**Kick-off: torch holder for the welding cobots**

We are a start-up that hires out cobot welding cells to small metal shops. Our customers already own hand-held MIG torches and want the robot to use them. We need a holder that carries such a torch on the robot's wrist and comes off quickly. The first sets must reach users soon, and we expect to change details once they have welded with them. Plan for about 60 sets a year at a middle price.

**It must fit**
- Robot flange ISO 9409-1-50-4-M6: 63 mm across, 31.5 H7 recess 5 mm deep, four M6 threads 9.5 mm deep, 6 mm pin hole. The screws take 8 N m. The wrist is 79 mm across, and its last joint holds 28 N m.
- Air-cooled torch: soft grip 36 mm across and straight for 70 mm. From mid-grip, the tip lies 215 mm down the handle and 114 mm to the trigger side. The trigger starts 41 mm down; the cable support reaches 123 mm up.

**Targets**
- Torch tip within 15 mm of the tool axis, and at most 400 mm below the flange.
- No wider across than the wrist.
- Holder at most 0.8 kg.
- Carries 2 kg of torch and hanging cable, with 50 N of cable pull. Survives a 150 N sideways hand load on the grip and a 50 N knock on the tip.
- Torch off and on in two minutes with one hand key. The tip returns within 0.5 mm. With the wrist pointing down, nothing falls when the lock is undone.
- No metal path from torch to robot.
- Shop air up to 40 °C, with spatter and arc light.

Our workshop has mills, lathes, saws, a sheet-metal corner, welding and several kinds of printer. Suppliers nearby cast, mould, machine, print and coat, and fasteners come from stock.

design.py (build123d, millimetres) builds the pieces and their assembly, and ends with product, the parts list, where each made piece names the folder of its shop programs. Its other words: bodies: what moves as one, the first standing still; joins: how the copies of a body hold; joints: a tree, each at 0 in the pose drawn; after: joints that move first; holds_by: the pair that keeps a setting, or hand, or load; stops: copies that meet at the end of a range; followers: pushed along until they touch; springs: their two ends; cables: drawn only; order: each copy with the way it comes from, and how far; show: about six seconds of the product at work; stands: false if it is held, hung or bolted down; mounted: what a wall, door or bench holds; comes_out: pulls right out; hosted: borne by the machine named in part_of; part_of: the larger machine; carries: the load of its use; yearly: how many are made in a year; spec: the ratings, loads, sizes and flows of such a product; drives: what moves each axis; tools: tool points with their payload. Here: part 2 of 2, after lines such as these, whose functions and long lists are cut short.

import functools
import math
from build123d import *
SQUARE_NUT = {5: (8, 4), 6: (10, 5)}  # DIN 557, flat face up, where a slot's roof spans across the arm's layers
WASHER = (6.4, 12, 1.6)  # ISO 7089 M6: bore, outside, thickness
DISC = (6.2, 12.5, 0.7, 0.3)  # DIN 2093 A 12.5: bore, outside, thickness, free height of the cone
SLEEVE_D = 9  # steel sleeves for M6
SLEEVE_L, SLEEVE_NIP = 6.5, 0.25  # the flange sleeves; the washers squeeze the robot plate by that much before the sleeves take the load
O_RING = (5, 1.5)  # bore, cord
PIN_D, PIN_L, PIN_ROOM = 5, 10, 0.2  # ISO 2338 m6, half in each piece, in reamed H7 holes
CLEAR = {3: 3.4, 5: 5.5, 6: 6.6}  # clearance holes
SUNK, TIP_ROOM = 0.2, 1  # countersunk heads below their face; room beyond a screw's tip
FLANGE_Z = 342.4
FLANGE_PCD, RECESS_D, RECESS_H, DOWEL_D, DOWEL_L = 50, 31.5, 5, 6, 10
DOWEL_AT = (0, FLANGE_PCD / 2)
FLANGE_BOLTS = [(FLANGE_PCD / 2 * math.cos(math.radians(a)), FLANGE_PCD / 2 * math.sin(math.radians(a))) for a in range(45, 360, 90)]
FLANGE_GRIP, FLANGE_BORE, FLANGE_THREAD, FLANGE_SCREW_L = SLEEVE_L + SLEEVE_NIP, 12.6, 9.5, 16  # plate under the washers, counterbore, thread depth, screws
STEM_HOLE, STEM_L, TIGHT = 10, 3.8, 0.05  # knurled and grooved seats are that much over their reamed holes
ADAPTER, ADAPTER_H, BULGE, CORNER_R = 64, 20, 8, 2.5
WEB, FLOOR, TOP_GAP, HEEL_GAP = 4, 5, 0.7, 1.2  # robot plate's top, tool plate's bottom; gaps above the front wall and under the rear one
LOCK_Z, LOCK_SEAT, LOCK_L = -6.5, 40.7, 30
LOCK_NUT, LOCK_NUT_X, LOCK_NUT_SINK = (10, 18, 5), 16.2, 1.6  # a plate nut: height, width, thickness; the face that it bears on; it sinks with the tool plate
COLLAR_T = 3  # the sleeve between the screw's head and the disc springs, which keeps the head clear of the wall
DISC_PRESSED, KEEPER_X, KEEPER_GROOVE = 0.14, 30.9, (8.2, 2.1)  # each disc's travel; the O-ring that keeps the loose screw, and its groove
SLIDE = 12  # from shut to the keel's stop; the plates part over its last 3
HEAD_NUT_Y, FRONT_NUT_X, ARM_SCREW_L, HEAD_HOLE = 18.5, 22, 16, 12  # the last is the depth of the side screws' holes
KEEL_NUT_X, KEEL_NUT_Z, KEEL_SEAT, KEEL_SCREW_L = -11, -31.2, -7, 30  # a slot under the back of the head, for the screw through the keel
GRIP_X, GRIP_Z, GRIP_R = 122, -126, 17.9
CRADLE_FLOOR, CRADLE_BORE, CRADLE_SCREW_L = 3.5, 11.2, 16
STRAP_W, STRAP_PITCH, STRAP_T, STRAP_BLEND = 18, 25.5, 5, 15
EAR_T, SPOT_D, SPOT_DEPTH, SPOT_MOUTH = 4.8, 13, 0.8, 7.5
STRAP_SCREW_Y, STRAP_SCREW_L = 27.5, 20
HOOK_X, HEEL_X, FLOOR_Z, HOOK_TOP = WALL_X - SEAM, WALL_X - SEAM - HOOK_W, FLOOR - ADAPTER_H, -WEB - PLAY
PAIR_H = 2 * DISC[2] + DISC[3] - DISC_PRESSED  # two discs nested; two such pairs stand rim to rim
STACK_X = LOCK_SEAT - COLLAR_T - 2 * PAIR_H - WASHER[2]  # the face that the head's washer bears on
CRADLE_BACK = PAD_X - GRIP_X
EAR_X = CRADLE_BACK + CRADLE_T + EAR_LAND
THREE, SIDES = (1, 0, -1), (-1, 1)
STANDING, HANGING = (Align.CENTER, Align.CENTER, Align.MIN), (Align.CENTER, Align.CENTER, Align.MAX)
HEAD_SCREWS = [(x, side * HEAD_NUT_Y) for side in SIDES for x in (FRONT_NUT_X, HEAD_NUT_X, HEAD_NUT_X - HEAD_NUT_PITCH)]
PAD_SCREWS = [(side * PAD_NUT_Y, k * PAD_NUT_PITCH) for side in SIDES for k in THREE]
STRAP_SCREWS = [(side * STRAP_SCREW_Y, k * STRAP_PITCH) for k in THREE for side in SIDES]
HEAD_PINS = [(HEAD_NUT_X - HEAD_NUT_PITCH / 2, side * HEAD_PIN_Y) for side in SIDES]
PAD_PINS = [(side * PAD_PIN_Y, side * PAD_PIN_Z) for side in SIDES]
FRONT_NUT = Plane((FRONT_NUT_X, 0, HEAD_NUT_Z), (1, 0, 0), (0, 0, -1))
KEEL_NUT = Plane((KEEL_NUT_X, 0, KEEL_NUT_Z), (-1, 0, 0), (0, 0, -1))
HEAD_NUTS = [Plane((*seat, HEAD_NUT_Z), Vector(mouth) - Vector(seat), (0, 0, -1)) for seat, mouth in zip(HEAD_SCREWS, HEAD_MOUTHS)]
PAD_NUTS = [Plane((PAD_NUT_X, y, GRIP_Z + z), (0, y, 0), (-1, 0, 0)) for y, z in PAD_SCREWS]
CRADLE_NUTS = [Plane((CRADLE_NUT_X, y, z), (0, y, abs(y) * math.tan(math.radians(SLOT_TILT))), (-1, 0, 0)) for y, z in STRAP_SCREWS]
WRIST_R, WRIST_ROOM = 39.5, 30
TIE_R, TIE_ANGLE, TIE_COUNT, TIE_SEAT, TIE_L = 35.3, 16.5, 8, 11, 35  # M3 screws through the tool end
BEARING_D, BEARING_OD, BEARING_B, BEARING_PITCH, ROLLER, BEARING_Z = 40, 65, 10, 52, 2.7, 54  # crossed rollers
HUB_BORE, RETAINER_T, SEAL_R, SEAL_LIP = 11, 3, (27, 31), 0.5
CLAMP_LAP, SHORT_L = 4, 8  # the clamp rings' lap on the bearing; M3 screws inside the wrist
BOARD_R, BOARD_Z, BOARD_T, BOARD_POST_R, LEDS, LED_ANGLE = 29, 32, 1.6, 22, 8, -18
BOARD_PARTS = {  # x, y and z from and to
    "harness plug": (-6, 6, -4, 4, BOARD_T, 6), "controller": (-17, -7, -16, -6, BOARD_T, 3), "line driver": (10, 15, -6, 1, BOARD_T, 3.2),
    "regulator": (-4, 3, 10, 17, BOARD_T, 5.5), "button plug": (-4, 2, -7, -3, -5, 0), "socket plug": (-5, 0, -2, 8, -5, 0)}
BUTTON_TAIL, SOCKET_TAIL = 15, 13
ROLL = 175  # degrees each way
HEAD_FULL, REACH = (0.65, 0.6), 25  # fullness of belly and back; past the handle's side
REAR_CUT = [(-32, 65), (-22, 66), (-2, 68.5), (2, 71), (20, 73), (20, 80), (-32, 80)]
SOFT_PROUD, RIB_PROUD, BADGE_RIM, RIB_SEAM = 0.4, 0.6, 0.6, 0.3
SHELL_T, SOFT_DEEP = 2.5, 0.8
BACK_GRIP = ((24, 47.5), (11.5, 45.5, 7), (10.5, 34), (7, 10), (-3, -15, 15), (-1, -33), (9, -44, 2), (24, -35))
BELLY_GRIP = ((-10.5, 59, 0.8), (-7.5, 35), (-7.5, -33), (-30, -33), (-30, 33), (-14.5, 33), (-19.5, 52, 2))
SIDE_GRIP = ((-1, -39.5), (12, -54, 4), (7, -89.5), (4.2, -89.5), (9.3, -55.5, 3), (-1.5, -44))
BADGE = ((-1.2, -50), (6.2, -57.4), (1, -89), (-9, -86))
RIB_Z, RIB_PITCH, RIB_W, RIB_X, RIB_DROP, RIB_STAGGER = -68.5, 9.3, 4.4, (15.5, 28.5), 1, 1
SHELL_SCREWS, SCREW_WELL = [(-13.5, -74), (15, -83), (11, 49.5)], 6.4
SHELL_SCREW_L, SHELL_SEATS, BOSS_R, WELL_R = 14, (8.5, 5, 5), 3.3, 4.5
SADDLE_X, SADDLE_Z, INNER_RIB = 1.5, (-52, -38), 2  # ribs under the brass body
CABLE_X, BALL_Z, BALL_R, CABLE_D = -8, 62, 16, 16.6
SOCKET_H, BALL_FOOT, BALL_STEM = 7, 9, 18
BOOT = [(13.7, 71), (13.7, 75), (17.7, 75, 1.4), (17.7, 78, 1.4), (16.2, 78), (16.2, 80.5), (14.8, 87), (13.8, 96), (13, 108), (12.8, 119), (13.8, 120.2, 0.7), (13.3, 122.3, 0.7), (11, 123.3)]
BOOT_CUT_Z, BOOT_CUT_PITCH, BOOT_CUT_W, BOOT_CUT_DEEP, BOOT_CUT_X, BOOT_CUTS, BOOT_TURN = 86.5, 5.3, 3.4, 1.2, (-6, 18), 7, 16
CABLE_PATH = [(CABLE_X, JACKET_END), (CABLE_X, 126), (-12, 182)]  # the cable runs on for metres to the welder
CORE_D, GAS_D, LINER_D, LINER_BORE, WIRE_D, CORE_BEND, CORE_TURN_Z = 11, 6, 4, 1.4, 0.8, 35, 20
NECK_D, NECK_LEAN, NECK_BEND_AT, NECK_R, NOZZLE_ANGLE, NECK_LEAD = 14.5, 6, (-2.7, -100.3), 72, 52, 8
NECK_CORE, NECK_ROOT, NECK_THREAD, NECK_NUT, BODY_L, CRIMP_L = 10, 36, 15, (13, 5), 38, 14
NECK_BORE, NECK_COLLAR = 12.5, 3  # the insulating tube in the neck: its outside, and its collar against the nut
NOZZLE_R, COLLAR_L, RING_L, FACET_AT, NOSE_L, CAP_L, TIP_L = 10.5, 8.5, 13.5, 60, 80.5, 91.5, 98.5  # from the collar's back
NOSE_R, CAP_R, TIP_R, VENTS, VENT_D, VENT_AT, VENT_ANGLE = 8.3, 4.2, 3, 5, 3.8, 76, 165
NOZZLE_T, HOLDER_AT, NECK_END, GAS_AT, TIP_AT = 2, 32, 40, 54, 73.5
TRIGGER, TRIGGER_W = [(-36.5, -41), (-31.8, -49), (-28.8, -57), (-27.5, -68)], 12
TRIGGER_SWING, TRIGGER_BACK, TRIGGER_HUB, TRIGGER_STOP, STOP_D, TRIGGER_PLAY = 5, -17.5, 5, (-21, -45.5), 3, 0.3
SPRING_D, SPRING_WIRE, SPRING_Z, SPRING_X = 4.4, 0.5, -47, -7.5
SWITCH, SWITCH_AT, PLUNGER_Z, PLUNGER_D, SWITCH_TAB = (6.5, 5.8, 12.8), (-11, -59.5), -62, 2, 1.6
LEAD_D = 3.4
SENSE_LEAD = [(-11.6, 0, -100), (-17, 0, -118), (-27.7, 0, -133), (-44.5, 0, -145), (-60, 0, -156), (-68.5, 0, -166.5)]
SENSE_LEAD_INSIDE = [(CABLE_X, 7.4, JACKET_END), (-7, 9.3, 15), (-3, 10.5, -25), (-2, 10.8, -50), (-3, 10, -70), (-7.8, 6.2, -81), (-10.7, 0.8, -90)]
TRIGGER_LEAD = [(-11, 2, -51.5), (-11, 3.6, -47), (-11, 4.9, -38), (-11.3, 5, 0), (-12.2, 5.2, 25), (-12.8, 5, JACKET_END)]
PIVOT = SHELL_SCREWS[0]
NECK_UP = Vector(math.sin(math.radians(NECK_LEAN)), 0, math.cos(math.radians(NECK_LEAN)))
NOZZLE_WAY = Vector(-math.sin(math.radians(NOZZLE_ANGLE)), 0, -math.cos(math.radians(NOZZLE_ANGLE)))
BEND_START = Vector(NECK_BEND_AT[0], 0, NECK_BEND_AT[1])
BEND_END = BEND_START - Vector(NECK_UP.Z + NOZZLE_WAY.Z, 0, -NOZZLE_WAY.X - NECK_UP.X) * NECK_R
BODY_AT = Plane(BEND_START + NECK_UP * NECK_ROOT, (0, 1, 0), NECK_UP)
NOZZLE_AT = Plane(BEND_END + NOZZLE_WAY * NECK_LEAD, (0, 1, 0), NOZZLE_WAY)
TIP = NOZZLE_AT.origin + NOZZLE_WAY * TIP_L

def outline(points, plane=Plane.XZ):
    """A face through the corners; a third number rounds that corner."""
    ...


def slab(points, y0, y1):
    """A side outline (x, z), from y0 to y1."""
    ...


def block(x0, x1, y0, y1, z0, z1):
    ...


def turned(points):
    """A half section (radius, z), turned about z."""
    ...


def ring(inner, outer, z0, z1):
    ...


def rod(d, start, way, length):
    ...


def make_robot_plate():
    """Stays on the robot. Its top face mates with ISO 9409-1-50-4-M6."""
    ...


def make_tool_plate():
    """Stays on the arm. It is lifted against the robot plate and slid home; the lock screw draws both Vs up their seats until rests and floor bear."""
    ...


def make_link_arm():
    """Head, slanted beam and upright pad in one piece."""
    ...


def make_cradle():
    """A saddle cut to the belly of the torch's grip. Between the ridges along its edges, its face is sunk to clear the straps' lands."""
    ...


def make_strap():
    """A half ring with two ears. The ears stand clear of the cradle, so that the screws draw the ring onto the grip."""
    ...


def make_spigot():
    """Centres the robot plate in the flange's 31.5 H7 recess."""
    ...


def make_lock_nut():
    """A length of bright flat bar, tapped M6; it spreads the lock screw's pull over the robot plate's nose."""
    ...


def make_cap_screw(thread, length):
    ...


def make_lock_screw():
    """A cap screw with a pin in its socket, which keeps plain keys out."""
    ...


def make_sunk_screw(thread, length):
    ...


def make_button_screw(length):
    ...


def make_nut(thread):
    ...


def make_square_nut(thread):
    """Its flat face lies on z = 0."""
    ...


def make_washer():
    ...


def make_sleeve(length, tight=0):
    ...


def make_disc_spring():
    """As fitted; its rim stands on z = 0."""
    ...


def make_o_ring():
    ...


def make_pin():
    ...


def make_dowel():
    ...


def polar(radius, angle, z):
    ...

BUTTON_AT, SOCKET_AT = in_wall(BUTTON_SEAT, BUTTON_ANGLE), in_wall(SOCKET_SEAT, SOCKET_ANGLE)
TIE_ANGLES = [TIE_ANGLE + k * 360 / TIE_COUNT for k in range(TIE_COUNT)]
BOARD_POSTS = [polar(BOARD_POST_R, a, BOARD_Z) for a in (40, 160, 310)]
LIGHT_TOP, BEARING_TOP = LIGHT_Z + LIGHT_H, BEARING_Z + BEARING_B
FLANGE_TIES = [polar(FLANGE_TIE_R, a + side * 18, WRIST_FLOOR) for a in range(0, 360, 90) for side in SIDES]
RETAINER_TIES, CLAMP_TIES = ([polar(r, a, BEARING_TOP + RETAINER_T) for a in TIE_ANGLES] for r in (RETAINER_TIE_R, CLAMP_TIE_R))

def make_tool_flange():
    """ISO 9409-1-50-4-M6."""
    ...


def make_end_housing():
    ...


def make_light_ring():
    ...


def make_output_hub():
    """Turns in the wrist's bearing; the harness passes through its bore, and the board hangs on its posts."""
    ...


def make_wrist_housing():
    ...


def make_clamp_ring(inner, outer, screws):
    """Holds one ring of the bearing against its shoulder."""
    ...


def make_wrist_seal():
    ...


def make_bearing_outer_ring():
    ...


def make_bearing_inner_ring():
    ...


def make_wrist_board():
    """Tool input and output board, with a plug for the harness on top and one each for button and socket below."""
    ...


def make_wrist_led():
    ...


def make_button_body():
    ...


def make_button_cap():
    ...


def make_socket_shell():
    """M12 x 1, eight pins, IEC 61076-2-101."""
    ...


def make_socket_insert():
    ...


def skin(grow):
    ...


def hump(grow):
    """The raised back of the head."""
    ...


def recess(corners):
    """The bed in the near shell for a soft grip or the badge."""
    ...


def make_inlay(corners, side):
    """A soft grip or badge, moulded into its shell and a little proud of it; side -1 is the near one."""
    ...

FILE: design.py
def make_thumb_rib(k):
    top, x0, x1 = RIB_Z + k * RIB_PITCH + RIB_W / 2, RIB_X[0] + k * RIB_STAGGER, RIB_X[1]
    with BuildPart() as rib:
        add(hump(RIB_PROUD))
        extrude(outline([(x0, top + RIB_DROP), (x1, top - RIB_DROP), (x1, top - RIB_DROP - RIB_W), (x0, top + RIB_DROP - RIB_W)]), amount=REACH, both=True, mode=Mode.INTERSECT)
        add([hump(0), skin(0)], mode=Mode.SUBTRACT)
        add(block(x0, x1, -RIB_SEAM / 2, 0, top - RIB_PITCH, top) - hump(RIB_PROUD - RIB_SEAM), mode=Mode.SUBTRACT)  # the shells' seam runs across it
        mirror(about=Plane.XZ)
    return rib.part


def swept(path, outer, inner):
    with BuildPart() as tube:
        with BuildSketch(Plane(path @ 0, z_dir=path % 0)):
            Circle(outer / 2)
            if inner:
                Circle(inner / 2, mode=Mode.SUBTRACT)
        sweep(path=path)
    return tube.part


def neck_path(start, end):
    """From that far into the brass body, round the bend, to that far past the collar's back."""
    return Wire([Edge.make_line(BODY_AT.origin + NECK_UP * start, BEND_START), Edge.make_tangent_arc(BEND_START, -NECK_UP, BEND_END),
                 Edge.make_line(BEND_END, NOZZLE_AT.origin + NOZZLE_WAY * end)])


def cable_path(start=None):
    """Along the cable; with start, on through the handle to that far into the brass body."""
    points = [(x, 0, z) for x, z in CABLE_PATH]
    if start is not None:
        points = [BODY_AT.origin + NECK_UP * start, BODY_AT.origin + NECK_UP * (BODY_L + 10), (CABLE_X, 0, CORE_TURN_Z), *points[1:]]
    with BuildLine() as path:
        FilletPolyline(*points, radius=CORE_BEND)
    return path.wire()


def across(d, at, start=0):
    """A round from the handle's middle plane out through the near shell."""
    return rod(d, (at[0], -start, at[1]), (0, -1, 0), REACH)


@functools.cache
def bare_shell():
    """The near half, with bosses, the trigger's stop pin, seats for spring and switch, the ball's socket and saddles for the brass body."""
    bosses = [across(2 * BOSS_R, at) for at in SHELL_SCREWS] + [across(2 * WELL_R, at, seat - 2) for at, seat in zip(SHELL_SCREWS, SHELL_SEATS)]
    seats = [block(SPRING_X, SPRING_X + INNER_RIB, -REACH, 0, SPRING_Z - SPRING_D, SPRING_Z + SPRING_D),
             block(SWITCH_AT[0] - INNER_RIB, SWITCH_AT[0] + INNER_RIB, -REACH, -SWITCH[1] / 2, SWITCH_AT[1] - SWITCH[2] / 3, SWITCH_AT[1] + SWITCH[2] / 3),
             block(CABLE_X - REACH, CABLE_X + REACH, -REACH, 0, BALL_Z - SOCKET_H, BALL_Z + SOCKET_H),
             *[block(SADDLE_X, REACH, -REACH, 0, z, z + INNER_RIB) for z in SADDLE_Z]]
    with BuildPart() as shell:
        add((skin(0) + hump(0)) - skin(-SHELL_T))
        add(block(TRIGGER[0][0], TRIGGER_BACK + 1.5, -TRIGGER_W / 2 - TRIGGER_PLAY, 1, TRIGGER[-1][1] - 1.5, TRIGGER[0][1] + 2.5), mode=Mode.SUBTRACT)
        for feature in (*bosses, *seats, across(STOP_D, TRIGGER_STOP)):
            add(feature & skin(-SHELL_T / 2))
        extrude(outline(REAR_CUT), amount=REACH, both=True, mode=Mode.SUBTRACT)
        add(Solid.make_sphere(BALL_R, Plane((CABLE_X, 0, BALL_Z), (0, 1, 0), (0, 0, 1))), mode=Mode.SUBTRACT)
        add(rod(2 * BALL_R - 1, (CABLE_X, 0, BALL_Z + 3), (0, 0, 1), REACH), mode=Mode.SUBTRACT)
        add(rod(NECK_D, BEND_START, NECK_UP, NECK_ROOT + BODY_L), mode=Mode.SUBTRACT)
        add(rod(LEAD_D + 1.6, BEND_START - Vector((NECK_D + LEAD_D) / 2, 0, 0), NECK_UP, NECK_ROOT / 2), mode=Mode.SUBTRACT)
        for corners in (BACK_GRIP, BELLY_GRIP, SIDE_GRIP, BADGE):
            add(recess(corners), mode=Mode.SUBTRACT)
    return shell.part


def make_near_shell():
    with BuildPart() as shell:
        add(bare_shell())
        for at, seat in zip(SHELL_SCREWS, SHELL_SEATS):
            with Locations(Plane.XZ.offset(REACH)), Locations(at):
                CounterBoreHole(CLEAR[3] / 2, SCREW_WELL / 2, REACH - seat, REACH + 1)
    return shell.part


def make_far_shell():
    with BuildPart() as shell:
        add(bare_shell())
        mirror(about=Plane.XZ, mode=Mode.REPLACE)
        with Locations(Plane.XZ), Locations(*SHELL_SCREWS):
            Hole(3 / 2, SHELL_SCREW_L - min(SHELL_SEATS) + TIP_ROOM)  # M3
    return shell.part


def make_trigger():
    """Turns on a screw boss; a slot on the shells' pin ends its swing both ways."""
    pivot, stop = Vector(*PIVOT), Vector(*TRIGGER_STOP)
    with BuildPart() as trigger:
        with BuildSketch(Plane.XZ):
            with BuildLine():
                Spline(*TRIGGER)
                Polyline(TRIGGER[-1], (TRIGGER_STOP[0], TRIGGER[-1][1]), pivot - (BOSS_R, BOSS_R), pivot + (0, BOSS_R + 1), (TRIGGER_BACK, TRIGGER[-1][1] + 1),
                         (TRIGGER_BACK, TRIGGER[0][1]), TRIGGER[0])
            make_face()
            with Locations(pivot):
                Circle(TRIGGER_HUB)
                Circle(BOSS_R + 0.1, mode=Mode.SUBTRACT)
            SlotCenterPoint((pivot + (stop - pivot).rotate(Axis.Z, TRIGGER_SWING) + stop) / 2, stop, STOP_D + 0.04, mode=Mode.SUBTRACT)
        extrude(amount=TRIGGER_W / 2, both=True)
    return trigger.part


def make_trigger_spring():
    """As fitted; its free length is 13."""
    return ring(SPRING_D / 2 - SPRING_WIRE, SPRING_D / 2, 0, SPRING_X - TRIGGER_BACK)


def make_switch_case():
    with BuildPart() as case:
        Box(*SWITCH)
        with Locations(*[(0, side * TRIGGER_LEAD[0][1], SWITCH[2] / 2) for side in SIDES]):
            Box(2.8, 0.5, SWITCH_TAB, align=STANDING)
        add(rod(PLUNGER_D + 0.1, (-SWITCH[0] / 2, 0, PLUNGER_Z - SWITCH_AT[1]), (1, 0, 0), SWITCH[0] / 2), mode=Mode.SUBTRACT)
    return case.part


def make_switch_plunger():
    length = SWITCH_AT[0] - SWITCH[0] / 2 - TRIGGER_BACK + PLUNGER_D
    return turned([(0, 0), (PLUNGER_D / 2, 0, 0.6), (PLUNGER_D / 2, length), (0, length)])


def make_ball_joint():
    with BuildPart() as ball:
        Sphere(BALL_R)
        add(ring(CABLE_D / 2, BALL_R + 1, -BALL_FOOT, BOOT[0][1] - BALL_Z), mode=Mode.INTERSECT)
        add(ring(CABLE_D / 2, CABLE_D / 2 + 2, 0, BALL_STEM))
    return ball.part


def make_cable_boot():
    """Wedge-shaped cuts from alternate sides let it bend."""
    bore, stem, stem_top, waist = CABLE_D / 2 + 0.1, CABLE_D / 2 + 2, BALL_Z + BALL_STEM, BOOT[5:10]
    core = turned([(0, waist[0][1]), *[(r - BOOT_CUT_DEEP, z) for r, z in waist], (waist[-1][0] - BOOT_CUT_DEEP, BOOT[-1][1]), (0, BOOT[-1][1])])
    with BuildPart() as boot:
        revolve(outline([(stem, BOOT[0][1]), *BOOT, (bore, BOOT[-1][1]), (bore, stem_top), (stem, stem_top)]), Axis.Z)
        for k in range(BOOT_CUTS):
            z, (point, mouth) = BOOT_CUT_Z + k * BOOT_CUT_PITCH, [x * (-1) ** k for x in BOOT_CUT_X]
            add(slab([(point, z), (mouth, z + BOOT_CUT_W / 2), (mouth, z - BOOT_CUT_W / 2)], -REACH, REACH) - core, mode=Mode.SUBTRACT)
    return boot.part


def make_cable_jacket():
    return swept(cable_path(), CABLE_D, CORE_D + 0.1)


def make_cable_conductor():
    """Copper braid on the gas tube."""
    return swept(cable_path(BODY_L - CRIMP_L), CORE_D, GAS_D)


def make_liner():
    """Guides the welding wire to the contact tip; the gas flows round it."""
    with BuildPart() as liner:
        add([swept(cable_path(0), LINER_D, LINER_BORE), swept(neck_path(0, TIP_AT), LINER_D, LINER_BORE)])
    return liner.part


def make_welding_wire():
    with BuildPart() as wire:
        add([swept(cable_path(0), WIRE_D, 0), swept(neck_path(0, TIP_L), WIRE_D, 0)])
    return wire.part


def make_brass_body():
    """The neck screws into its front, M10 x 1, and the conductor is crimped into its back."""
    r, front, crimp = NECK_D / 2, NECK_NUT[1], BODY_L - CRIMP_L
    return turned([(NECK_CORE / 2, front), (r, front), (r, BODY_L, 1), (CORE_D / 2, BODY_L), (CORE_D / 2, crimp), (GAS_D / 2, crimp),
                   (GAS_D / 2, NECK_THREAD), (NECK_CORE / 2, NECK_THREAD)])


def make_neck_nut():
    with BuildPart() as nut:
        with BuildSketch():
            RegularPolygon(NECK_NUT[0] / 2, 6, major_radius=False)
            Circle(NECK_CORE / 2, mode=Mode.SUBTRACT)
        extrude(amount=NECK_NUT[1])
    return nut.part


def make_neck_sleeve():
    return swept(neck_path(-NECK_COLLAR, COLLAR_L), NECK_D, NECK_BORE)


def make_neck_insulator():
    """Keeps the sleeve and the nozzle's collar off the live core and its nut."""
    with BuildPart() as tube:
        add([swept(neck_path(0, COLLAR_L), NECK_BORE, NECK_CORE), ring(NECK_CORE / 2, NECK_D / 2, -NECK_COLLAR, 0).moved(BODY_AT.location)])
    return tube.part


def make_neck_core():
    return swept(neck_path(NECK_THREAD, NECK_END), NECK_CORE, GAS_D)


def make_nozzle_collar():
    step = NOZZLE_R - 1.5
    return turned([(NECK_D / 2, 0), (step, 0, 1), (step, COLLAR_L / 3), (NOZZLE_R, COLLAR_L / 3, 0.8), (NOZZLE_R, COLLAR_L), (NECK_D / 2, COLLAR_L)])


def make_insulator():
    seat = NOZZLE_R - NOZZLE_T
    return turned([(NECK_CORE / 2, COLLAR_L), (NOZZLE_R, COLLAR_L), (NOZZLE_R, RING_L), (seat, RING_L), (seat, HOLDER_AT), (NECK_CORE / 2, HOLDER_AT)])


def make_nozzle():
    """Its nose tapers in facets, each with a vent."""
    seat, mouth = NOZZLE_R - NOZZLE_T, NOSE_R - NOZZLE_T - 0.5
    facet = slab([(NOZZLE_R, FACET_AT), (NOZZLE_R + 1, FACET_AT), (NOZZLE_R + 1, NOSE_L), (NOSE_R + 0.6, NOSE_L)], -NOZZLE_R, NOZZLE_R)
    with BuildPart() as nozzle:
        revolve(outline([(seat, RING_L), (NOZZLE_R, RING_L), (NOZZLE_R, VENT_AT - 2, 12), (NOSE_R, NOSE_L), (mouth, NOSE_L), (seat, FACET_AT)]), Axis.Z)
        with PolarLocations(0, VENTS, VENT_ANGLE):
            add([facet, rod(VENT_D, (0, 0, VENT_AT), (1, 0, 0), NOZZLE_R)], mode=Mode.SUBTRACT)
    return nozzle.part


def make_nose_cap():
    return turned([(NOSE_R - NOZZLE_T - 0.5, NOSE_L), (NOSE_R, NOSE_L), (NOSE_R - 1.3, CAP_L - 4, 10), (CAP_R, CAP_L), (TIP_R + 0.6, CAP_L)])


def make_tip_holder():
    """Screws onto the neck, and lets the gas out into the nozzle."""
    r, nose_r, end = NECK_CORE / 2, TIP_R + 1.5, TIP_AT + 6
    with BuildPart() as holder:
        revolve(outline([(r, HOLDER_AT), (r + 1.5, HOLDER_AT), (r + 1.5, NECK_END + 6), (nose_r, NECK_END + 10), (nose_r, end), (TIP_R, end), (GAS_D / 2, NECK_END), (r, NECK_END)]), Axis.Z)
        with PolarLocations(0, 4):
            add(rod(2, (0, 0, GAS_AT), (1, 0, 0), r), mode=Mode.SUBTRACT)
    return holder.part


def make_contact_tip():
    """M6 x 25."""
    bore = WIRE_D / 2 + 0.05
    return turned([(bore, TIP_AT), (TIP_R, TIP_AT), (TIP_R, TIP_L - 3, 4), (TIP_R - 1.2, TIP_L, 0.8), (bore, TIP_L)])


AT_FLANGE = Location((0, 0, FLANGE_Z))
AT_GRIP = Location((GRIP_X, 0, FLANGE_Z + GRIP_Z))
AT_LOCK = AT_FLANGE * Pos(0, 0, LOCK_Z) * Rot(0, 90, 0)  # z runs along the lock screw, toward its head
AT_BODY, AT_NOZZLE = AT_GRIP * BODY_AT.location, AT_GRIP * NOZZLE_AT.location
HEAD_DOWN, HEAD_FRONT, HEAD_NEAR = Rot(180, 0, 0), Rot(0, 90, 0), Rot(90, 0, 0)

if __name__ == "__main__":
    flange_screw, washer, m5_nut, m6_nut, strap = make_button_screw(FLANGE_SCREW_L), make_washer(), make_nut(5), make_nut(6), make_strap()
    arm_screw, cradle_screw, strap_screw = make_sunk_screw(5, ARM_SCREW_L), make_button_screw(CRADLE_SCREW_L), make_cap_screw(6, STRAP_SCREW_L)
    tie_screw, short_screw, shell_screw, led = make_cap_screw(3, TIE_L), make_cap_screw(3, SHORT_L), make_cap_screw(3, SHELL_SCREW_L), make_wrist_led()
    sleeve, disc, pin = make_sleeve(SLEEVE_L, TIGHT), make_disc_spring(), make_pin()
    assembly = Compound(children=[
        AT_FLANGE * make_wrist_housing(),  # Wrist housing-1
        AT_FLANGE * make_wrist_seal(),  # Wrist seal-1
        AT_FLANGE * Pos(0, 0, BEARING_Z) * make_bearing_outer_ring(),  # Wrist bearing outer ring-1
        AT_FLANGE * Pos(0, 0, BEARING_Z) * make_bearing_inner_ring(),  # Wrist bearing inner ring-1
        AT_FLANGE * make_clamp_ring(BEARING_OD / 2 - CLAMP_LAP, WRIST_R, RETAINER_TIES),  # Wrist bearing retainer-1
        *[AT_FLANGE * Pos(seat) * short_screw for seat in RETAINER_TIES],  # Retainer screw
        AT_FLANGE * make_clamp_ring(HUB_BORE, BEARING_D / 2 + CLAMP_LAP, CLAMP_TIES),  # Wrist bearing clamp-1
        *[AT_FLANGE * Pos(seat) * short_screw for seat in CLAMP_TIES + FLANGE_TIES],  # Hub screw
        *[AT_FLANGE * Pos(seat) * HEAD_DOWN * short_screw for seat in BOARD_POSTS],  # Board screw
        AT_FLANGE * make_output_hub(),  # Output hub-1
        AT_FLANGE * make_light_ring(),  # Light ring-1
        AT_FLANGE * make_end_housing(),  # End housing-1
        AT_FLANGE * make_tool_flange(),  # Tool flange-1
        AT_FLANGE * Pos(0, 0, BOARD_Z) * make_wrist_board(),  # Wrist board-1
        *[AT_FLANGE * Pos(0, 0, BOARD_Z + BOARD_T) * Rot(0, 0, LED_ANGLE + k * 360 / LEDS) * Pos(BOARD_R - 1.5, 0) * led for k in range(LEDS)],  # Wrist LED
        AT_FLANGE * BUTTON_AT.location * make_button_body(),  # Guide button body-1
        AT_FLANGE * BUTTON_AT.location * make_button_cap(),  # Guide button cap-1
        AT_FLANGE * SOCKET_AT.location * make_socket_shell(),  # Tool socket shell-1
        AT_FLANGE * SOCKET_AT.location * make_socket_insert(),  # Tool socket insert-1
        *[AT_FLANGE * Pos(polar(TIE_R, a, TIE_SEAT)) * HEAD_DOWN * tie_screw for a in TIE_ANGLES],  # Wrist screw
        AT_FLANGE * make_robot_plate(),  # Robot plate-1
        AT_FLANGE * make_spigot(),  # Centring spigot-1
        AT_FLANGE * Pos(*DOWEL_AT, -WEB) * make_dowel(),  # Dowel-1
        *[AT_FLANGE * Pos(x, y, -FLANGE_GRIP) * sleeve for x, y in FLANGE_BOLTS],  # Flange sleeve
        *[AT_FLANGE * Pos(x, y, -FLANGE_GRIP - WASHER[2]) * washer for x, y in FLANGE_BOLTS],  # Flange washer
        *[AT_FLANGE * Pos(x, y, -FLANGE_GRIP - WASHER[2]) * HEAD_DOWN * flange_screw for x, y in FLANGE_BOLTS],  # Flange screw
        AT_LOCK * Pos(0, 0, LOCK_NUT_X) * make_lock_nut(),  # Lock nut-1
        AT_LOCK * Pos(0, 0, STACK_X) * washer,  # Lock washer-1
        *[AT_LOCK * Pos(0, 0, STACK_X + WASHER[2] + PAIR_H) * turn * Pos(0, 0, k * DISC[2]) * disc for turn in (HEAD_DOWN, Rot()) for k in range(2)],  # Lock spring
        AT_LOCK * Pos(0, 0, LOCK_SEAT - COLLAR_T) * make_sleeve(COLLAR_T),  # Lock collar-1
        AT_LOCK * Pos(0, 0, KEEPER_X) * make_o_ring(),  # Lock keeper-1
        AT_LOCK * Pos(0, 0, LOCK_SEAT) * make_lock_screw(),  # Lock screw-1
        AT_FLANGE * make_tool_plate(),  # Tool plate-1
        AT_FLANGE * make_link_arm(),  # Link arm-1
        *[AT_FLANGE * Pos(x, y, -ADAPTER_H - PIN_L / 2) * pin for x, y in HEAD_PINS],  # Head pin
        *[AT_GRIP * Pos(CRADLE_BACK - PIN_L / 2, y, z) * HEAD_FRONT * pin for y, z in PAD_PINS],  # Pad pin
        *[AT_FLANGE * seat.location * m5_nut for seat in HEAD_NUTS],  # Head nut
        *[AT_FLANGE * Pos(x, y, FLOOR_Z - SUNK) * arm_screw for x, y in HEAD_SCREWS],  # Arm screw
        AT_FLANGE * KEEL_NUT.location * make_square_nut(5),  # Keel nut-1
        AT_FLANGE * Pos(KEEL_NUT_X, 0, KEEL_SEAT - SUNK) * make_sunk_screw(5, KEEL_SCREW_L),  # Keel screw-1
        AT_FLANGE * FRONT_NUT.location * make_square_nut(6),  # Front nut-1
        AT_FLANGE * Pos(FRONT_NUT_X, 0, FLOOR_Z - SUNK) * make_sunk_screw(6, ARM_SCREW_L),  # Front screw-1
        *[AT_FLANGE * seat.location * m6_nut for seat in PAD_NUTS],  # Pad nut
        AT_GRIP * make_cradle(),  # Cradle-1
        *[AT_GRIP * Pos(CRADLE_BACK + CRADLE_FLOOR, y, z) * HEAD_FRONT * cradle_screw for y, z in PAD_SCREWS],  # Cradle screw
        *[AT_GRIP * seat.location * m6_nut for seat in CRADLE_NUTS],  # Cradle nut
        *[AT_GRIP * Pos(0, 0, k * STRAP_PITCH) * strap for k in THREE],  # Strap
        *[AT_GRIP * Pos(EAR_X + EAR_T - SPOT_DEPTH, y, z) * HEAD_FRONT * strap_screw for y, z in STRAP_SCREWS],  # Strap screw
        AT_GRIP * make_near_shell(),  # Near handle shell-1
        AT_GRIP * make_far_shell(),  # Far handle shell-1
        AT_GRIP * make_inlay(BACK_GRIP, -1),  # Near back grip-1
        AT_GRIP * make_inlay(BACK_GRIP, 1),  # Far back grip-1
        AT_GRIP * make_inlay(BELLY_GRIP, -1),  # Near belly grip-1
        AT_GRIP * make_inlay(BELLY_GRIP, 1),  # Far belly grip-1
        AT_GRIP * make_inlay(SIDE_GRIP, -1),  # Near side grip-1
        AT_GRIP * make_inlay(SIDE_GRIP, 1),  # Far side grip-1
        AT_GRIP * make_inlay(BADGE, -1),  # Near badge-1
        AT_GRIP * make_inlay(BADGE, 1),  # Far badge-1
        AT_GRIP * make_thumb_rib(1),  # Upper thumb rib-1
        AT_GRIP * make_thumb_rib(0),  # Middle thumb rib-1
        AT_GRIP * make_thumb_rib(-1),  # Lower thumb rib-1
        *[AT_GRIP * Pos(x, -seat, z) * HEAD_NEAR * shell_screw for (x, z), seat in zip(SHELL_SCREWS, SHELL_SEATS)],  # Shell screw
        AT_GRIP * make_trigger(),  # Trigger-1
        AT_GRIP * Pos(TRIGGER_BACK, 0, SPRING_Z) * HEAD_FRONT * make_trigger_spring(),  # Trigger spring-1
        AT_GRIP * Pos(SWITCH_AT[0], 0, SWITCH_AT[1]) * make_switch_case(),  # Trigger switch-1
        AT_GRIP * Pos(TRIGGER_BACK, 0, PLUNGER_Z) * HEAD_FRONT * make_switch_plunger(),  # Switch plunger-1
        AT_GRIP * Pos(CABLE_X, 0, BALL_Z) * make_ball_joint(),  # Ball joint-1
        AT_GRIP * Pos(CABLE_X, 0, 0) * Rot(0, 0, BOOT_TURN) * make_cable_boot(),  # Cable boot-1
        AT_GRIP * make_cable_jacket(),  # Cable jacket-1
        AT_GRIP * make_cable_conductor(),  # Cable conductor-1
        AT_GRIP * make_liner(),  # Wire liner-1
        AT_GRIP * make_welding_wire(),  # Welding wire-1
        AT_BODY * make_brass_body(),  # Brass body-1
        AT_BODY * make_neck_nut(),  # Neck nut-1
        AT_GRIP * make_neck_sleeve(),  # Neck sleeve-1
        AT_GRIP * make_neck_insulator(),  # Neck insulator-1
        AT_GRIP * make_neck_core(),  # Neck core-1
        AT_NOZZLE * make_nozzle_collar(),  # Nozzle collar-1
        AT_NOZZLE * make_insulator(),  # Nozzle insulator-1
        AT_NOZZLE * make_nozzle(),  # Nozzle-1
        AT_NOZZLE * make_nose_cap(),  # Nose cap-1
        AT_NOZZLE * make_tip_holder(),  # Tip holder-1
        AT_NOZZLE * make_contact_tip(),  # Contact tip-1
    ])

WRIST = "cobot wrist tool end with ISO 9409-1-50-4-M6 flange, 24 V 1.5 A"
TORCH = "MIG torch, MB 15 pattern, air-cooled, 180 A"


def of_wrist(material, finish, **more):
    return {"bought": WRIST, "material": material, "finish": finish, **more}


def of_torch(material, finish, **more):
    return {"bought": TORCH, "prop": True, "material": material, "finish": finish, **more}


GREY, SILVER, BLUE, BLACK = "#474b5a plastic", "#b9bdc0 plastic", "#1650c4 plastic", "#1c1c1e plastic"
wrist_parts = {
    "Wrist housing": of_wrist("aluminium 6061-T6", "aluminium"),
    "Wrist seal": of_wrist("rubber NBR", "black rubber"),
    "Wrist bearing outer ring": of_wrist("bearing steel 100Cr6", "steel"),
    "Wrist bearing inner ring": of_wrist("bearing steel 100Cr6", "steel"),
    "Wrist bearing retainer": of_wrist("aluminium 6061-T6", "aluminium"),
    "Wrist bearing clamp": of_wrist("aluminium 6061-T6", "aluminium"),
    "Output hub": of_wrist("aluminium 6061-T6", "aluminium"),
    "Light ring": of_wrist("PC", "#7fe6a6 plastic"),
    "End housing": of_wrist("aluminium 6061-T6", "aluminium"),
    "Tool flange": of_wrist("aluminium 7075-T6", "chrome", threads=[{"male": False, "d": 6, "pitch": 1, "from": [x, y, 0], "to": [x, y, FLANGE_THREAD]} for x, y in FLANGE_BOLTS]),
    "Wrist board": of_wrist("FR4", "#1d6b3a plastic"),
    "Wrist LED": of_wrist("PC", "white plastic"),
    "Guide button body": of_wrist("stainless steel 304", "stainless steel"),
    "Guide button cap": of_wrist("stainless steel 304", "stainless steel"),
    "Tool socket shell": of_wrist("brass C360", "nickel"),
    "Tool socket insert": of_wrist("PA6", BLACK),
    **{f"{place} screw": of_wrist("bolt steel 23MnB4", "blackened steel") for place in ("Wrist", "Retainer", "Hub", "Board")},
}
torch_parts = {
    **{f"{side} handle shell": of_torch("PA6-GF30", BLACK) for side in ("Near", "Far")},
    **{f"{side} {place} grip": of_torch("TPE", BLUE) for side in ("Near", "Far") for place in ("back", "belly", "side")},
    **{f"{side} badge": of_torch("PC", "#77777c plastic") for side in ("Near", "Far")},
    **{f"{place} thumb rib": of_torch("TPE", BLUE) for place in ("Upper", "Middle", "Lower")},
    "Shell screw": of_torch("bolt steel 23MnB4", "blackened steel"),
    "Trigger": of_torch("PA6", "#b3122e plastic", prop=False),
    "Trigger spring": of_torch("spring steel", "steel", prop=False),
    "Trigger switch": of_torch("PBT-GF30", BLACK),
    "Switch plunger": of_torch("PBT-GF30", "red plastic", prop=False),
    "Ball joint": of_torch("PA6", "#d9566a plastic"),
    "Cable boot": of_torch("rubber EPDM", "black rubber"),
    "Cable jacket": of_torch("rubber CR", "black rubber"),
    "Cable conductor": of_torch("copper", "copper"),
    "Wire liner": of_torch("spring steel", "steel"),
    "Welding wire": of_torch("mild steel S235", "copper"),
    "Brass body": of_torch("brass C360", "brass"),
    "Neck nut": of_torch("brass C360", "brass"),
    "Neck sleeve": of_torch("brass C260", "chrome"),
    "Neck insulator": of_torch("PTFE", "white plastic"),
    "Neck core": of_torch("copper", "copper"),
    "Nozzle collar": of_torch("brass C360", "chrome"),
    "Nozzle insulator": of_torch("PTFE", "white plastic"),
    "Nozzle": of_torch("brass C260", "#7d8082 paint"),
    "Nose cap": of_torch("silicone", "#ee6a1e plastic"),
    "Tip holder": of_torch("brass C360", "brass"),
    "Contact tip": of_torch("copper", "nickel"),
}


def copies(name, count, first=1):
    return [f"{name}-{k}" for k in range(first, first + count)]


def all_copies(names):
    counts = {"Wrist LED": LEDS, "Wrist screw": TIE_COUNT, "Retainer screw": len(RETAINER_TIES), "Hub screw": len(CLAMP_TIES + FLANGE_TIES),
              "Board screw": len(BOARD_POSTS), "Shell screw": len(SHELL_SCREWS)}
    return [copy for name in names for copy in copies(name, counts.get(name, 1))]


def on_wrist(x, y, z):
    return [x, y, FLANGE_Z + z]


def on_torch(x, y, z):
    return [GRIP_X + x, y, FLANGE_Z + GRIP_Z + z]


def torch_lead(d, finish, points):
    return {"d": d, "finish": finish, "through": [["holder", on_torch(*p)] for p in points]}


def slide_in(name, seats, travel):
    return [{"put": [copy], "from": list(seat.x_dir), "travel": travel} for copy, seat in zip(copies(name, len(seats)), seats)]


WRIST_STILL = ["Wrist housing", "Wrist seal", "Wrist bearing outer ring", "Wrist bearing retainer", "Retainer screw"]
TORCH_MOVING = ["Trigger", "Switch plunger"]
ON_ROBOT_PLATE = ["Robot plate-1", "Centring spigot-1", "Dowel-1", "Lock nut-1", *[copy for name in ("Flange sleeve", "Flange washer", "Flange screw") for copy in copies(name, 4)]]
LOCK_STACK = ["Lock washer-1", *copies("Lock spring", 4)]
ON_ARM = ["Tool plate-1", *LOCK_STACK, "Lock collar-1", "Lock keeper-1", "Link arm-1", "Cradle-1", "Front nut-1", "Front screw-1", "Keel nut-1", "Keel screw-1",
          *copies("Strap", 3), *copies("Head pin", 2), *copies("Pad pin", 2),
          *[copy for name in ("Head nut", "Arm screw", "Pad nut", "Cradle screw", "Cradle nut", "Strap screw") for copy in copies(name, 6)]]
UP, DOWN, FRONT = [0, 0, 1], [0, 0, -1], [1, 0, 0]
LOCK_OPEN = 360 * SLIDE

product = {
    "name": "Cobot welding torch holder",
    "yearly": 60,
    "part_of": "collaborative welding robot",
    "stands": False,
    "mounted": ["Wrist housing-1"],
    "pieces": {
        # The coupling is sintered nylon, as it is loaded every way
        "Robot plate": {"folder": "robot_plate", "material": "PA12", "finish": GREY},
        "Tool plate": {"folder": "tool_plate", "material": "PA12", "finish": GREY},
        "Link arm": {"folder": "link_arm", "material": "ASA", "finish": GREY},
        "Cradle": {"folder": "cradle", "material": "ASA", "finish": SILVER},
        "Strap": {"folder": "strap", "material": "ASA", "finish": SILVER},
        "Centring spigot": {"folder": "spigot", "material": "aluminium 6061-T6", "finish": "aluminium"},
        "Lock nut": {"folder": "lock_nut", "material": "stainless steel 304", "finish": "stainless steel",
                     "threads": [{"male": False, "d": 6, "pitch": 1, "from": [0, 0, 0], "to": [0, 0, -LOCK_NUT[2]]}]},
        "Dowel": {"bought": f"grooved pin ISO 8745 {DOWEL_D} x {DOWEL_L}, grooved over half its length", "material": "free-cutting steel 11SMnPb30", "finish": "zinc steel"},
        "Flange sleeve": {"bought": f"compression limiter M6, knurled, {CLEAR[6]} x {SLEEVE_D} x {SLEEVE_L}", "material": "free-cutting steel 11SMnPb30", "finish": "zinc steel"},
        "Lock collar": {"bought": f"spacer sleeve M6, {CLEAR[6]} x {SLEEVE_D} x {COLLAR_T}", "material": "stainless steel 303", "finish": "stainless steel"},
        "Lock spring": {"bought": "disc spring DIN 2093 A, 12.5 x 6.2 x 0.7, 660 N", "material": "spring steel 51CrV4", "finish": "blackened steel", "grams": 0.51},
        "Lock keeper": {"bought": f"ORING {O_RING[0]}x{O_RING[1]}"},
        **{name: {"bought": "ISO7089 M6"} for name in ("Flange washer", "Lock washer")},
        **{name: {"bought": f"ISO2338 {PIN_D}x{PIN_L}"} for name in ("Head pin", "Pad pin")},
        "Flange screw": {"bought": f"ISO7380 M6x{FLANGE_SCREW_L}"},
        "Lock screw": {"bought": f"security cap screw M6 x {LOCK_L}, 5 mm hexagon socket with pin, A2", "material": "stainless steel 304", "finish": "stainless steel",
                       "threads": [{"male": True, "d": 6, "pitch": 1, "from": [0, 0, 0], "to": [0, 0, -LOCK_L]}]},
        "Arm screw": {"bought": f"ISO10642 M5x{ARM_SCREW_L}"},
        "Keel screw": {"bought": f"ISO10642 M5x{KEEL_SCREW_L}"},
        "Front screw": {"bought": f"ISO10642 M6x{ARM_SCREW_L}"},
        "Cradle screw": {"bought": f"ISO7380 M6x{CRADLE_SCREW_L}"},
        "Strap screw": {"bought": f"ISO4762 M6x{STRAP_SCREW_L}", "finish": "stainless steel"},
        "Head nut": {"bought": "ISO4032 M5"},
        **{name: {"bought": "ISO4032 M6"} for name in ("Pad nut", "Cradle nut")},
        **{name: {"bought": f"square nut DIN 557 M{d}", "material": "cold-heading steel C10C", "finish": "zinc steel",
                  "threads": [{"male": False, "d": d, "pitch": pitch, "from": [0, 0, 0], "to": [0, 0, SQUARE_NUT[d][1]]}]}
           for name, d, pitch in (("Keel nut", 5, 0.8), ("Front nut", 6, 1))},
        **wrist_parts,
        **torch_parts,
    },
    "bodies": {
        "wrist": all_copies(WRIST_STILL),
        "flange": all_copies(name for name in wrist_parts if name not in WRIST_STILL) + ON_ROBOT_PLATE,
        "lock screw": ["Lock screw-1"],
        "holder": ON_ARM + all_copies(name for name in torch_parts if name not in TORCH_MOVING),
        "trigger": ["Trigger-1"],
        "plunger": ["Switch plunger-1"],
    },
    "joins": [[copy, "Robot plate-1", "press"] for copy in ("Centring spigot-1", "Dowel-1", *copies("Flange sleeve", 4))],
    "joints": [
        {"name": "wrist roll", "type": "hinge", "on": "wrist", "moves": "flange", "at": on_wrist(0, 0, BEARING_Z + BEARING_B / 2), "axis": UP, "range": [-ROLL, ROLL], "hosted": True},
        # The screw is out of its nut after six turns, and then travels with the tool plate
        {"name": "lock", "type": "screw", "on": "flange", "moves": "lock screw", "at": on_wrist(LOCK_NUT_X, 0, LOCK_Z), "axis": FRONT, "pitch": 1, "range": [0, LOCK_OPEN], "comes_out": True},
        # The arm is held up over the catches for this slide, and at its end comes off the robot plate downward
        {"name": "release", "type": "slide", "on": "flange", "moves": "holder", "at": on_wrist(0, 0, LOCK_Z), "axis": FRONT, "range": [0, SLIDE],
         "after": {"lock": LOCK_OPEN}, "holds_by": ["Lock screw-1", "Lock collar-1"]},
        {"name": "trigger", "type": "hinge", "on": "holder", "moves": "trigger", "at": on_torch(PIVOT[0], 0, PIVOT[1]), "axis": [0, 1, 0], "range": [0, TRIGGER_SWING]},
        {"name": "switch", "type": "slide", "on": "holder", "moves": "plunger", "at": on_torch(TRIGGER_BACK, 0, PLUNGER_Z), "axis": FRONT, "range": [0, 1.2]},
    ],
    "stops": [
        {"joint": "release", "at": 0, "between": ["Tool plate-1", "Robot plate-1"]},
        {"joint": "release", "at": SLIDE, "between": ["Tool plate-1", "Robot plate-1"]},
        {"joint": "trigger", "at": 0, "between": ["Trigger-1", "Near handle shell-1"]},
        {"joint": "trigger", "at": TRIGGER_SWING, "between": ["Trigger-1", "Near handle shell-1"]},
    ],
    "followers": [{"joint": "switch", "between": ["Switch plunger-1", "Trigger-1"], "toward": -1}],
    "springs": [{"copy": "Trigger spring-1", "from": ["trigger", on_torch(TRIGGER_BACK, 0, SPRING_Z)], "to": ["holder", on_torch(SPRING_X, 0, SPRING_Z)]}],
    "drives": [],
    "tools": [{"on": "Contact tip-1", "at": on_torch(*TIP), "payload_kg": 2}],
    # The holder has no electric part, and no metal path crosses it from torch to flange.
    # 24 V, 1.5 A and a data pair: from the robot's controller, by the harness through the hollow wrist, to the wrist board. The board feeds
    #   the ring's LEDs, reads the guide button by a two-core lead, and serves the M12 socket by an eight-core lead.
    # Welding current, 180 A at 23 V: from the welder by the cable's conductor, brass body, neck core and tip holder to the contact tip; it returns through the work.
    #   The neck's sleeve, the collar and the nozzle are insulated from it.
    # The robot starts the arc by a contact across the trigger circuit; its stop button cuts the wrist's drive and opens that contact
    "cables": [
        {"d": 7, "finish": "black rubber", "through": [["wrist", on_wrist(0, 0, BEARING_TOP + RETAINER_T), DOWN], ["flange", on_wrist(0, 0, BOARD_Z + BOARD_PARTS["harness plug"][5]), DOWN]]},
        {"d": 2, "finish": "red plastic", "through": [["flange", on_wrist(*(BUTTON_AT.origin - BUTTON_AT.z_dir * BUTTON_TAIL)), list(-BUTTON_AT.z_dir)],
                                                      ["flange", on_wrist(-1, BOARD_PARTS["button plug"][2], BOARD_Z - 3.5), [0, 1, 0]]]},
        {"d": 3.5, "finish": "grey plastic", "through": [["flange", on_wrist(*(SOCKET_AT.origin - SOCKET_AT.z_dir * SOCKET_TAIL)), list(-SOCKET_AT.z_dir)],
                                                         ["flange", on_wrist(BOARD_PARTS["socket plug"][1], 2, BOARD_Z - 3), [-1, 0, 0]]]},
        torch_lead(LEAD_D, "black rubber", SENSE_LEAD_INSIDE + SENSE_LEAD),
        torch_lead(1.3, "red plastic", TRIGGER_LEAD),
        torch_lead(1.3, "blue plastic", [(x, -y, z) for x, y, z in TRIGGER_LEAD]),
    ],
    "order": [
        {"put": all_copies(wrist_parts)},
        {"group": "robot side", "steps": [
            {"put": ["Robot plate-1"]},
            {"put": ["Lock nut-1"], "from": UP, "travel": 20},
            {"put": ["Centring spigot-1", "Dowel-1", *copies("Flange sleeve", 4)], "from": UP, "travel": 15}]},
        {"put": ["@robot side"], "from": DOWN, "travel": 20},
        {"put": copies("Flange washer", 4), "from": DOWN, "travel": 20},
        {"put": copies("Flange screw", 4), "from": DOWN, "travel": 35},
        {"group": "arm", "steps": [
            {"put": ["Link arm-1"]},
            *slide_in("Head nut", HEAD_NUTS, 30),
            *slide_in("Front nut", [FRONT_NUT], 25),
            *slide_in("Keel nut", [KEEL_NUT], 30),
            *slide_in("Pad nut", PAD_NUTS, 30),
            {"put": copies("Head pin", 2), "from": UP, "travel": 15},
            {"put": copies("Pad pin", 2), "from": FRONT, "travel": 15},
            {"put": ["Tool plate-1"], "from": UP, "travel": 15},
            {"put": [*copies("Arm screw", 6), "Front screw-1", "Keel screw-1"], "from": UP, "travel": 40},
            {"put": ["Lock keeper-1"], "from": FRONT, "travel": 15},
            *[{"put": [copy], "from": UP, "travel": 20} for copy in LOCK_STACK],
            {"put": ["Lock collar-1"], "from": FRONT, "travel": 10},
            {"group": "clamp block", "steps": [{"put": ["Cradle-1"]}, *slide_in("Cradle nut", CRADLE_NUTS, 20)]},
            {"put": ["@clamp block"], "from": FRONT, "travel": 20},
            {"put": copies("Cradle screw", 6), "from": FRONT, "travel": 40}]},
        {"put": ["@arm"], "path": [[SLIDE, 0, 0], [0, 0, -30]]},
        {"put": ["Lock screw-1"], "from": FRONT, "travel": 35},
        {"put": all_copies(torch_parts), "from": FRONT, "travel": 40},
        {"put": copies("Strap", 3), "from": FRONT, "travel": 30},
        {"put": copies("Strap screw", 6), "from": FRONT, "travel": 30},
    ],
    "show": [
        {"move": {"wrist roll": -60}, "seconds": 0.8},
        {"move": {"trigger": TRIGGER_SWING}, "seconds": 0.2},
        {"move": {"wrist roll": 130}, "seconds": 2.2, "steady": True},
        {"move": {"trigger": 0}, "seconds": 0.2},
        {"move": {"wrist roll": 0}, "seconds": 0.9},
        {"move": {"lock": LOCK_OPEN}, "seconds": 0.6},
        {"move": {"release": SLIDE}, "seconds": 0.4},
        {"move": {"release": 0}, "seconds": 0.4},
        {"move": {"lock": 0}, "seconds": 0.6},
    ],
    "carries": [{"on": ["Cradle-1"], "newtons": 70}],  # a torch of 2 kg and 50 N of pull on its cable
    "spec": {
        "grams": 1250,
        "mates": [["Robot plate-1", f"PCD {FLANGE_PCD}"]],
        "flows": [{"of": "argon", "bar": 0.5, "in": on_torch(*(cable_path() @ 0.98 + (0, (GAS_D + LINER_D) / 4, 0))),
                   "out": on_torch(*(NOZZLE_AT.origin + NOZZLE_WAY * NOSE_L + (0, CAP_R, 0))), "bore": 0.8}],
        "loads": [  # each reaches the cradle through the torch
            {"on": "Cradle-1", "newtons": 50, "way": [0, 1, 0], "at": on_torch(CABLE_X, 0, BOOT[-1][1])},  # the cable's pull
            {"on": "Cradle-1", "newtons": 150, "way": [0, 1, 0], "at": on_torch(0, 0, 0)},  # a hand on the grip
            {"on": "Cradle-1", "newtons": 50, "way": FRONT, "at": on_torch(*TIP)}],  # a knock on the tip
    },
}
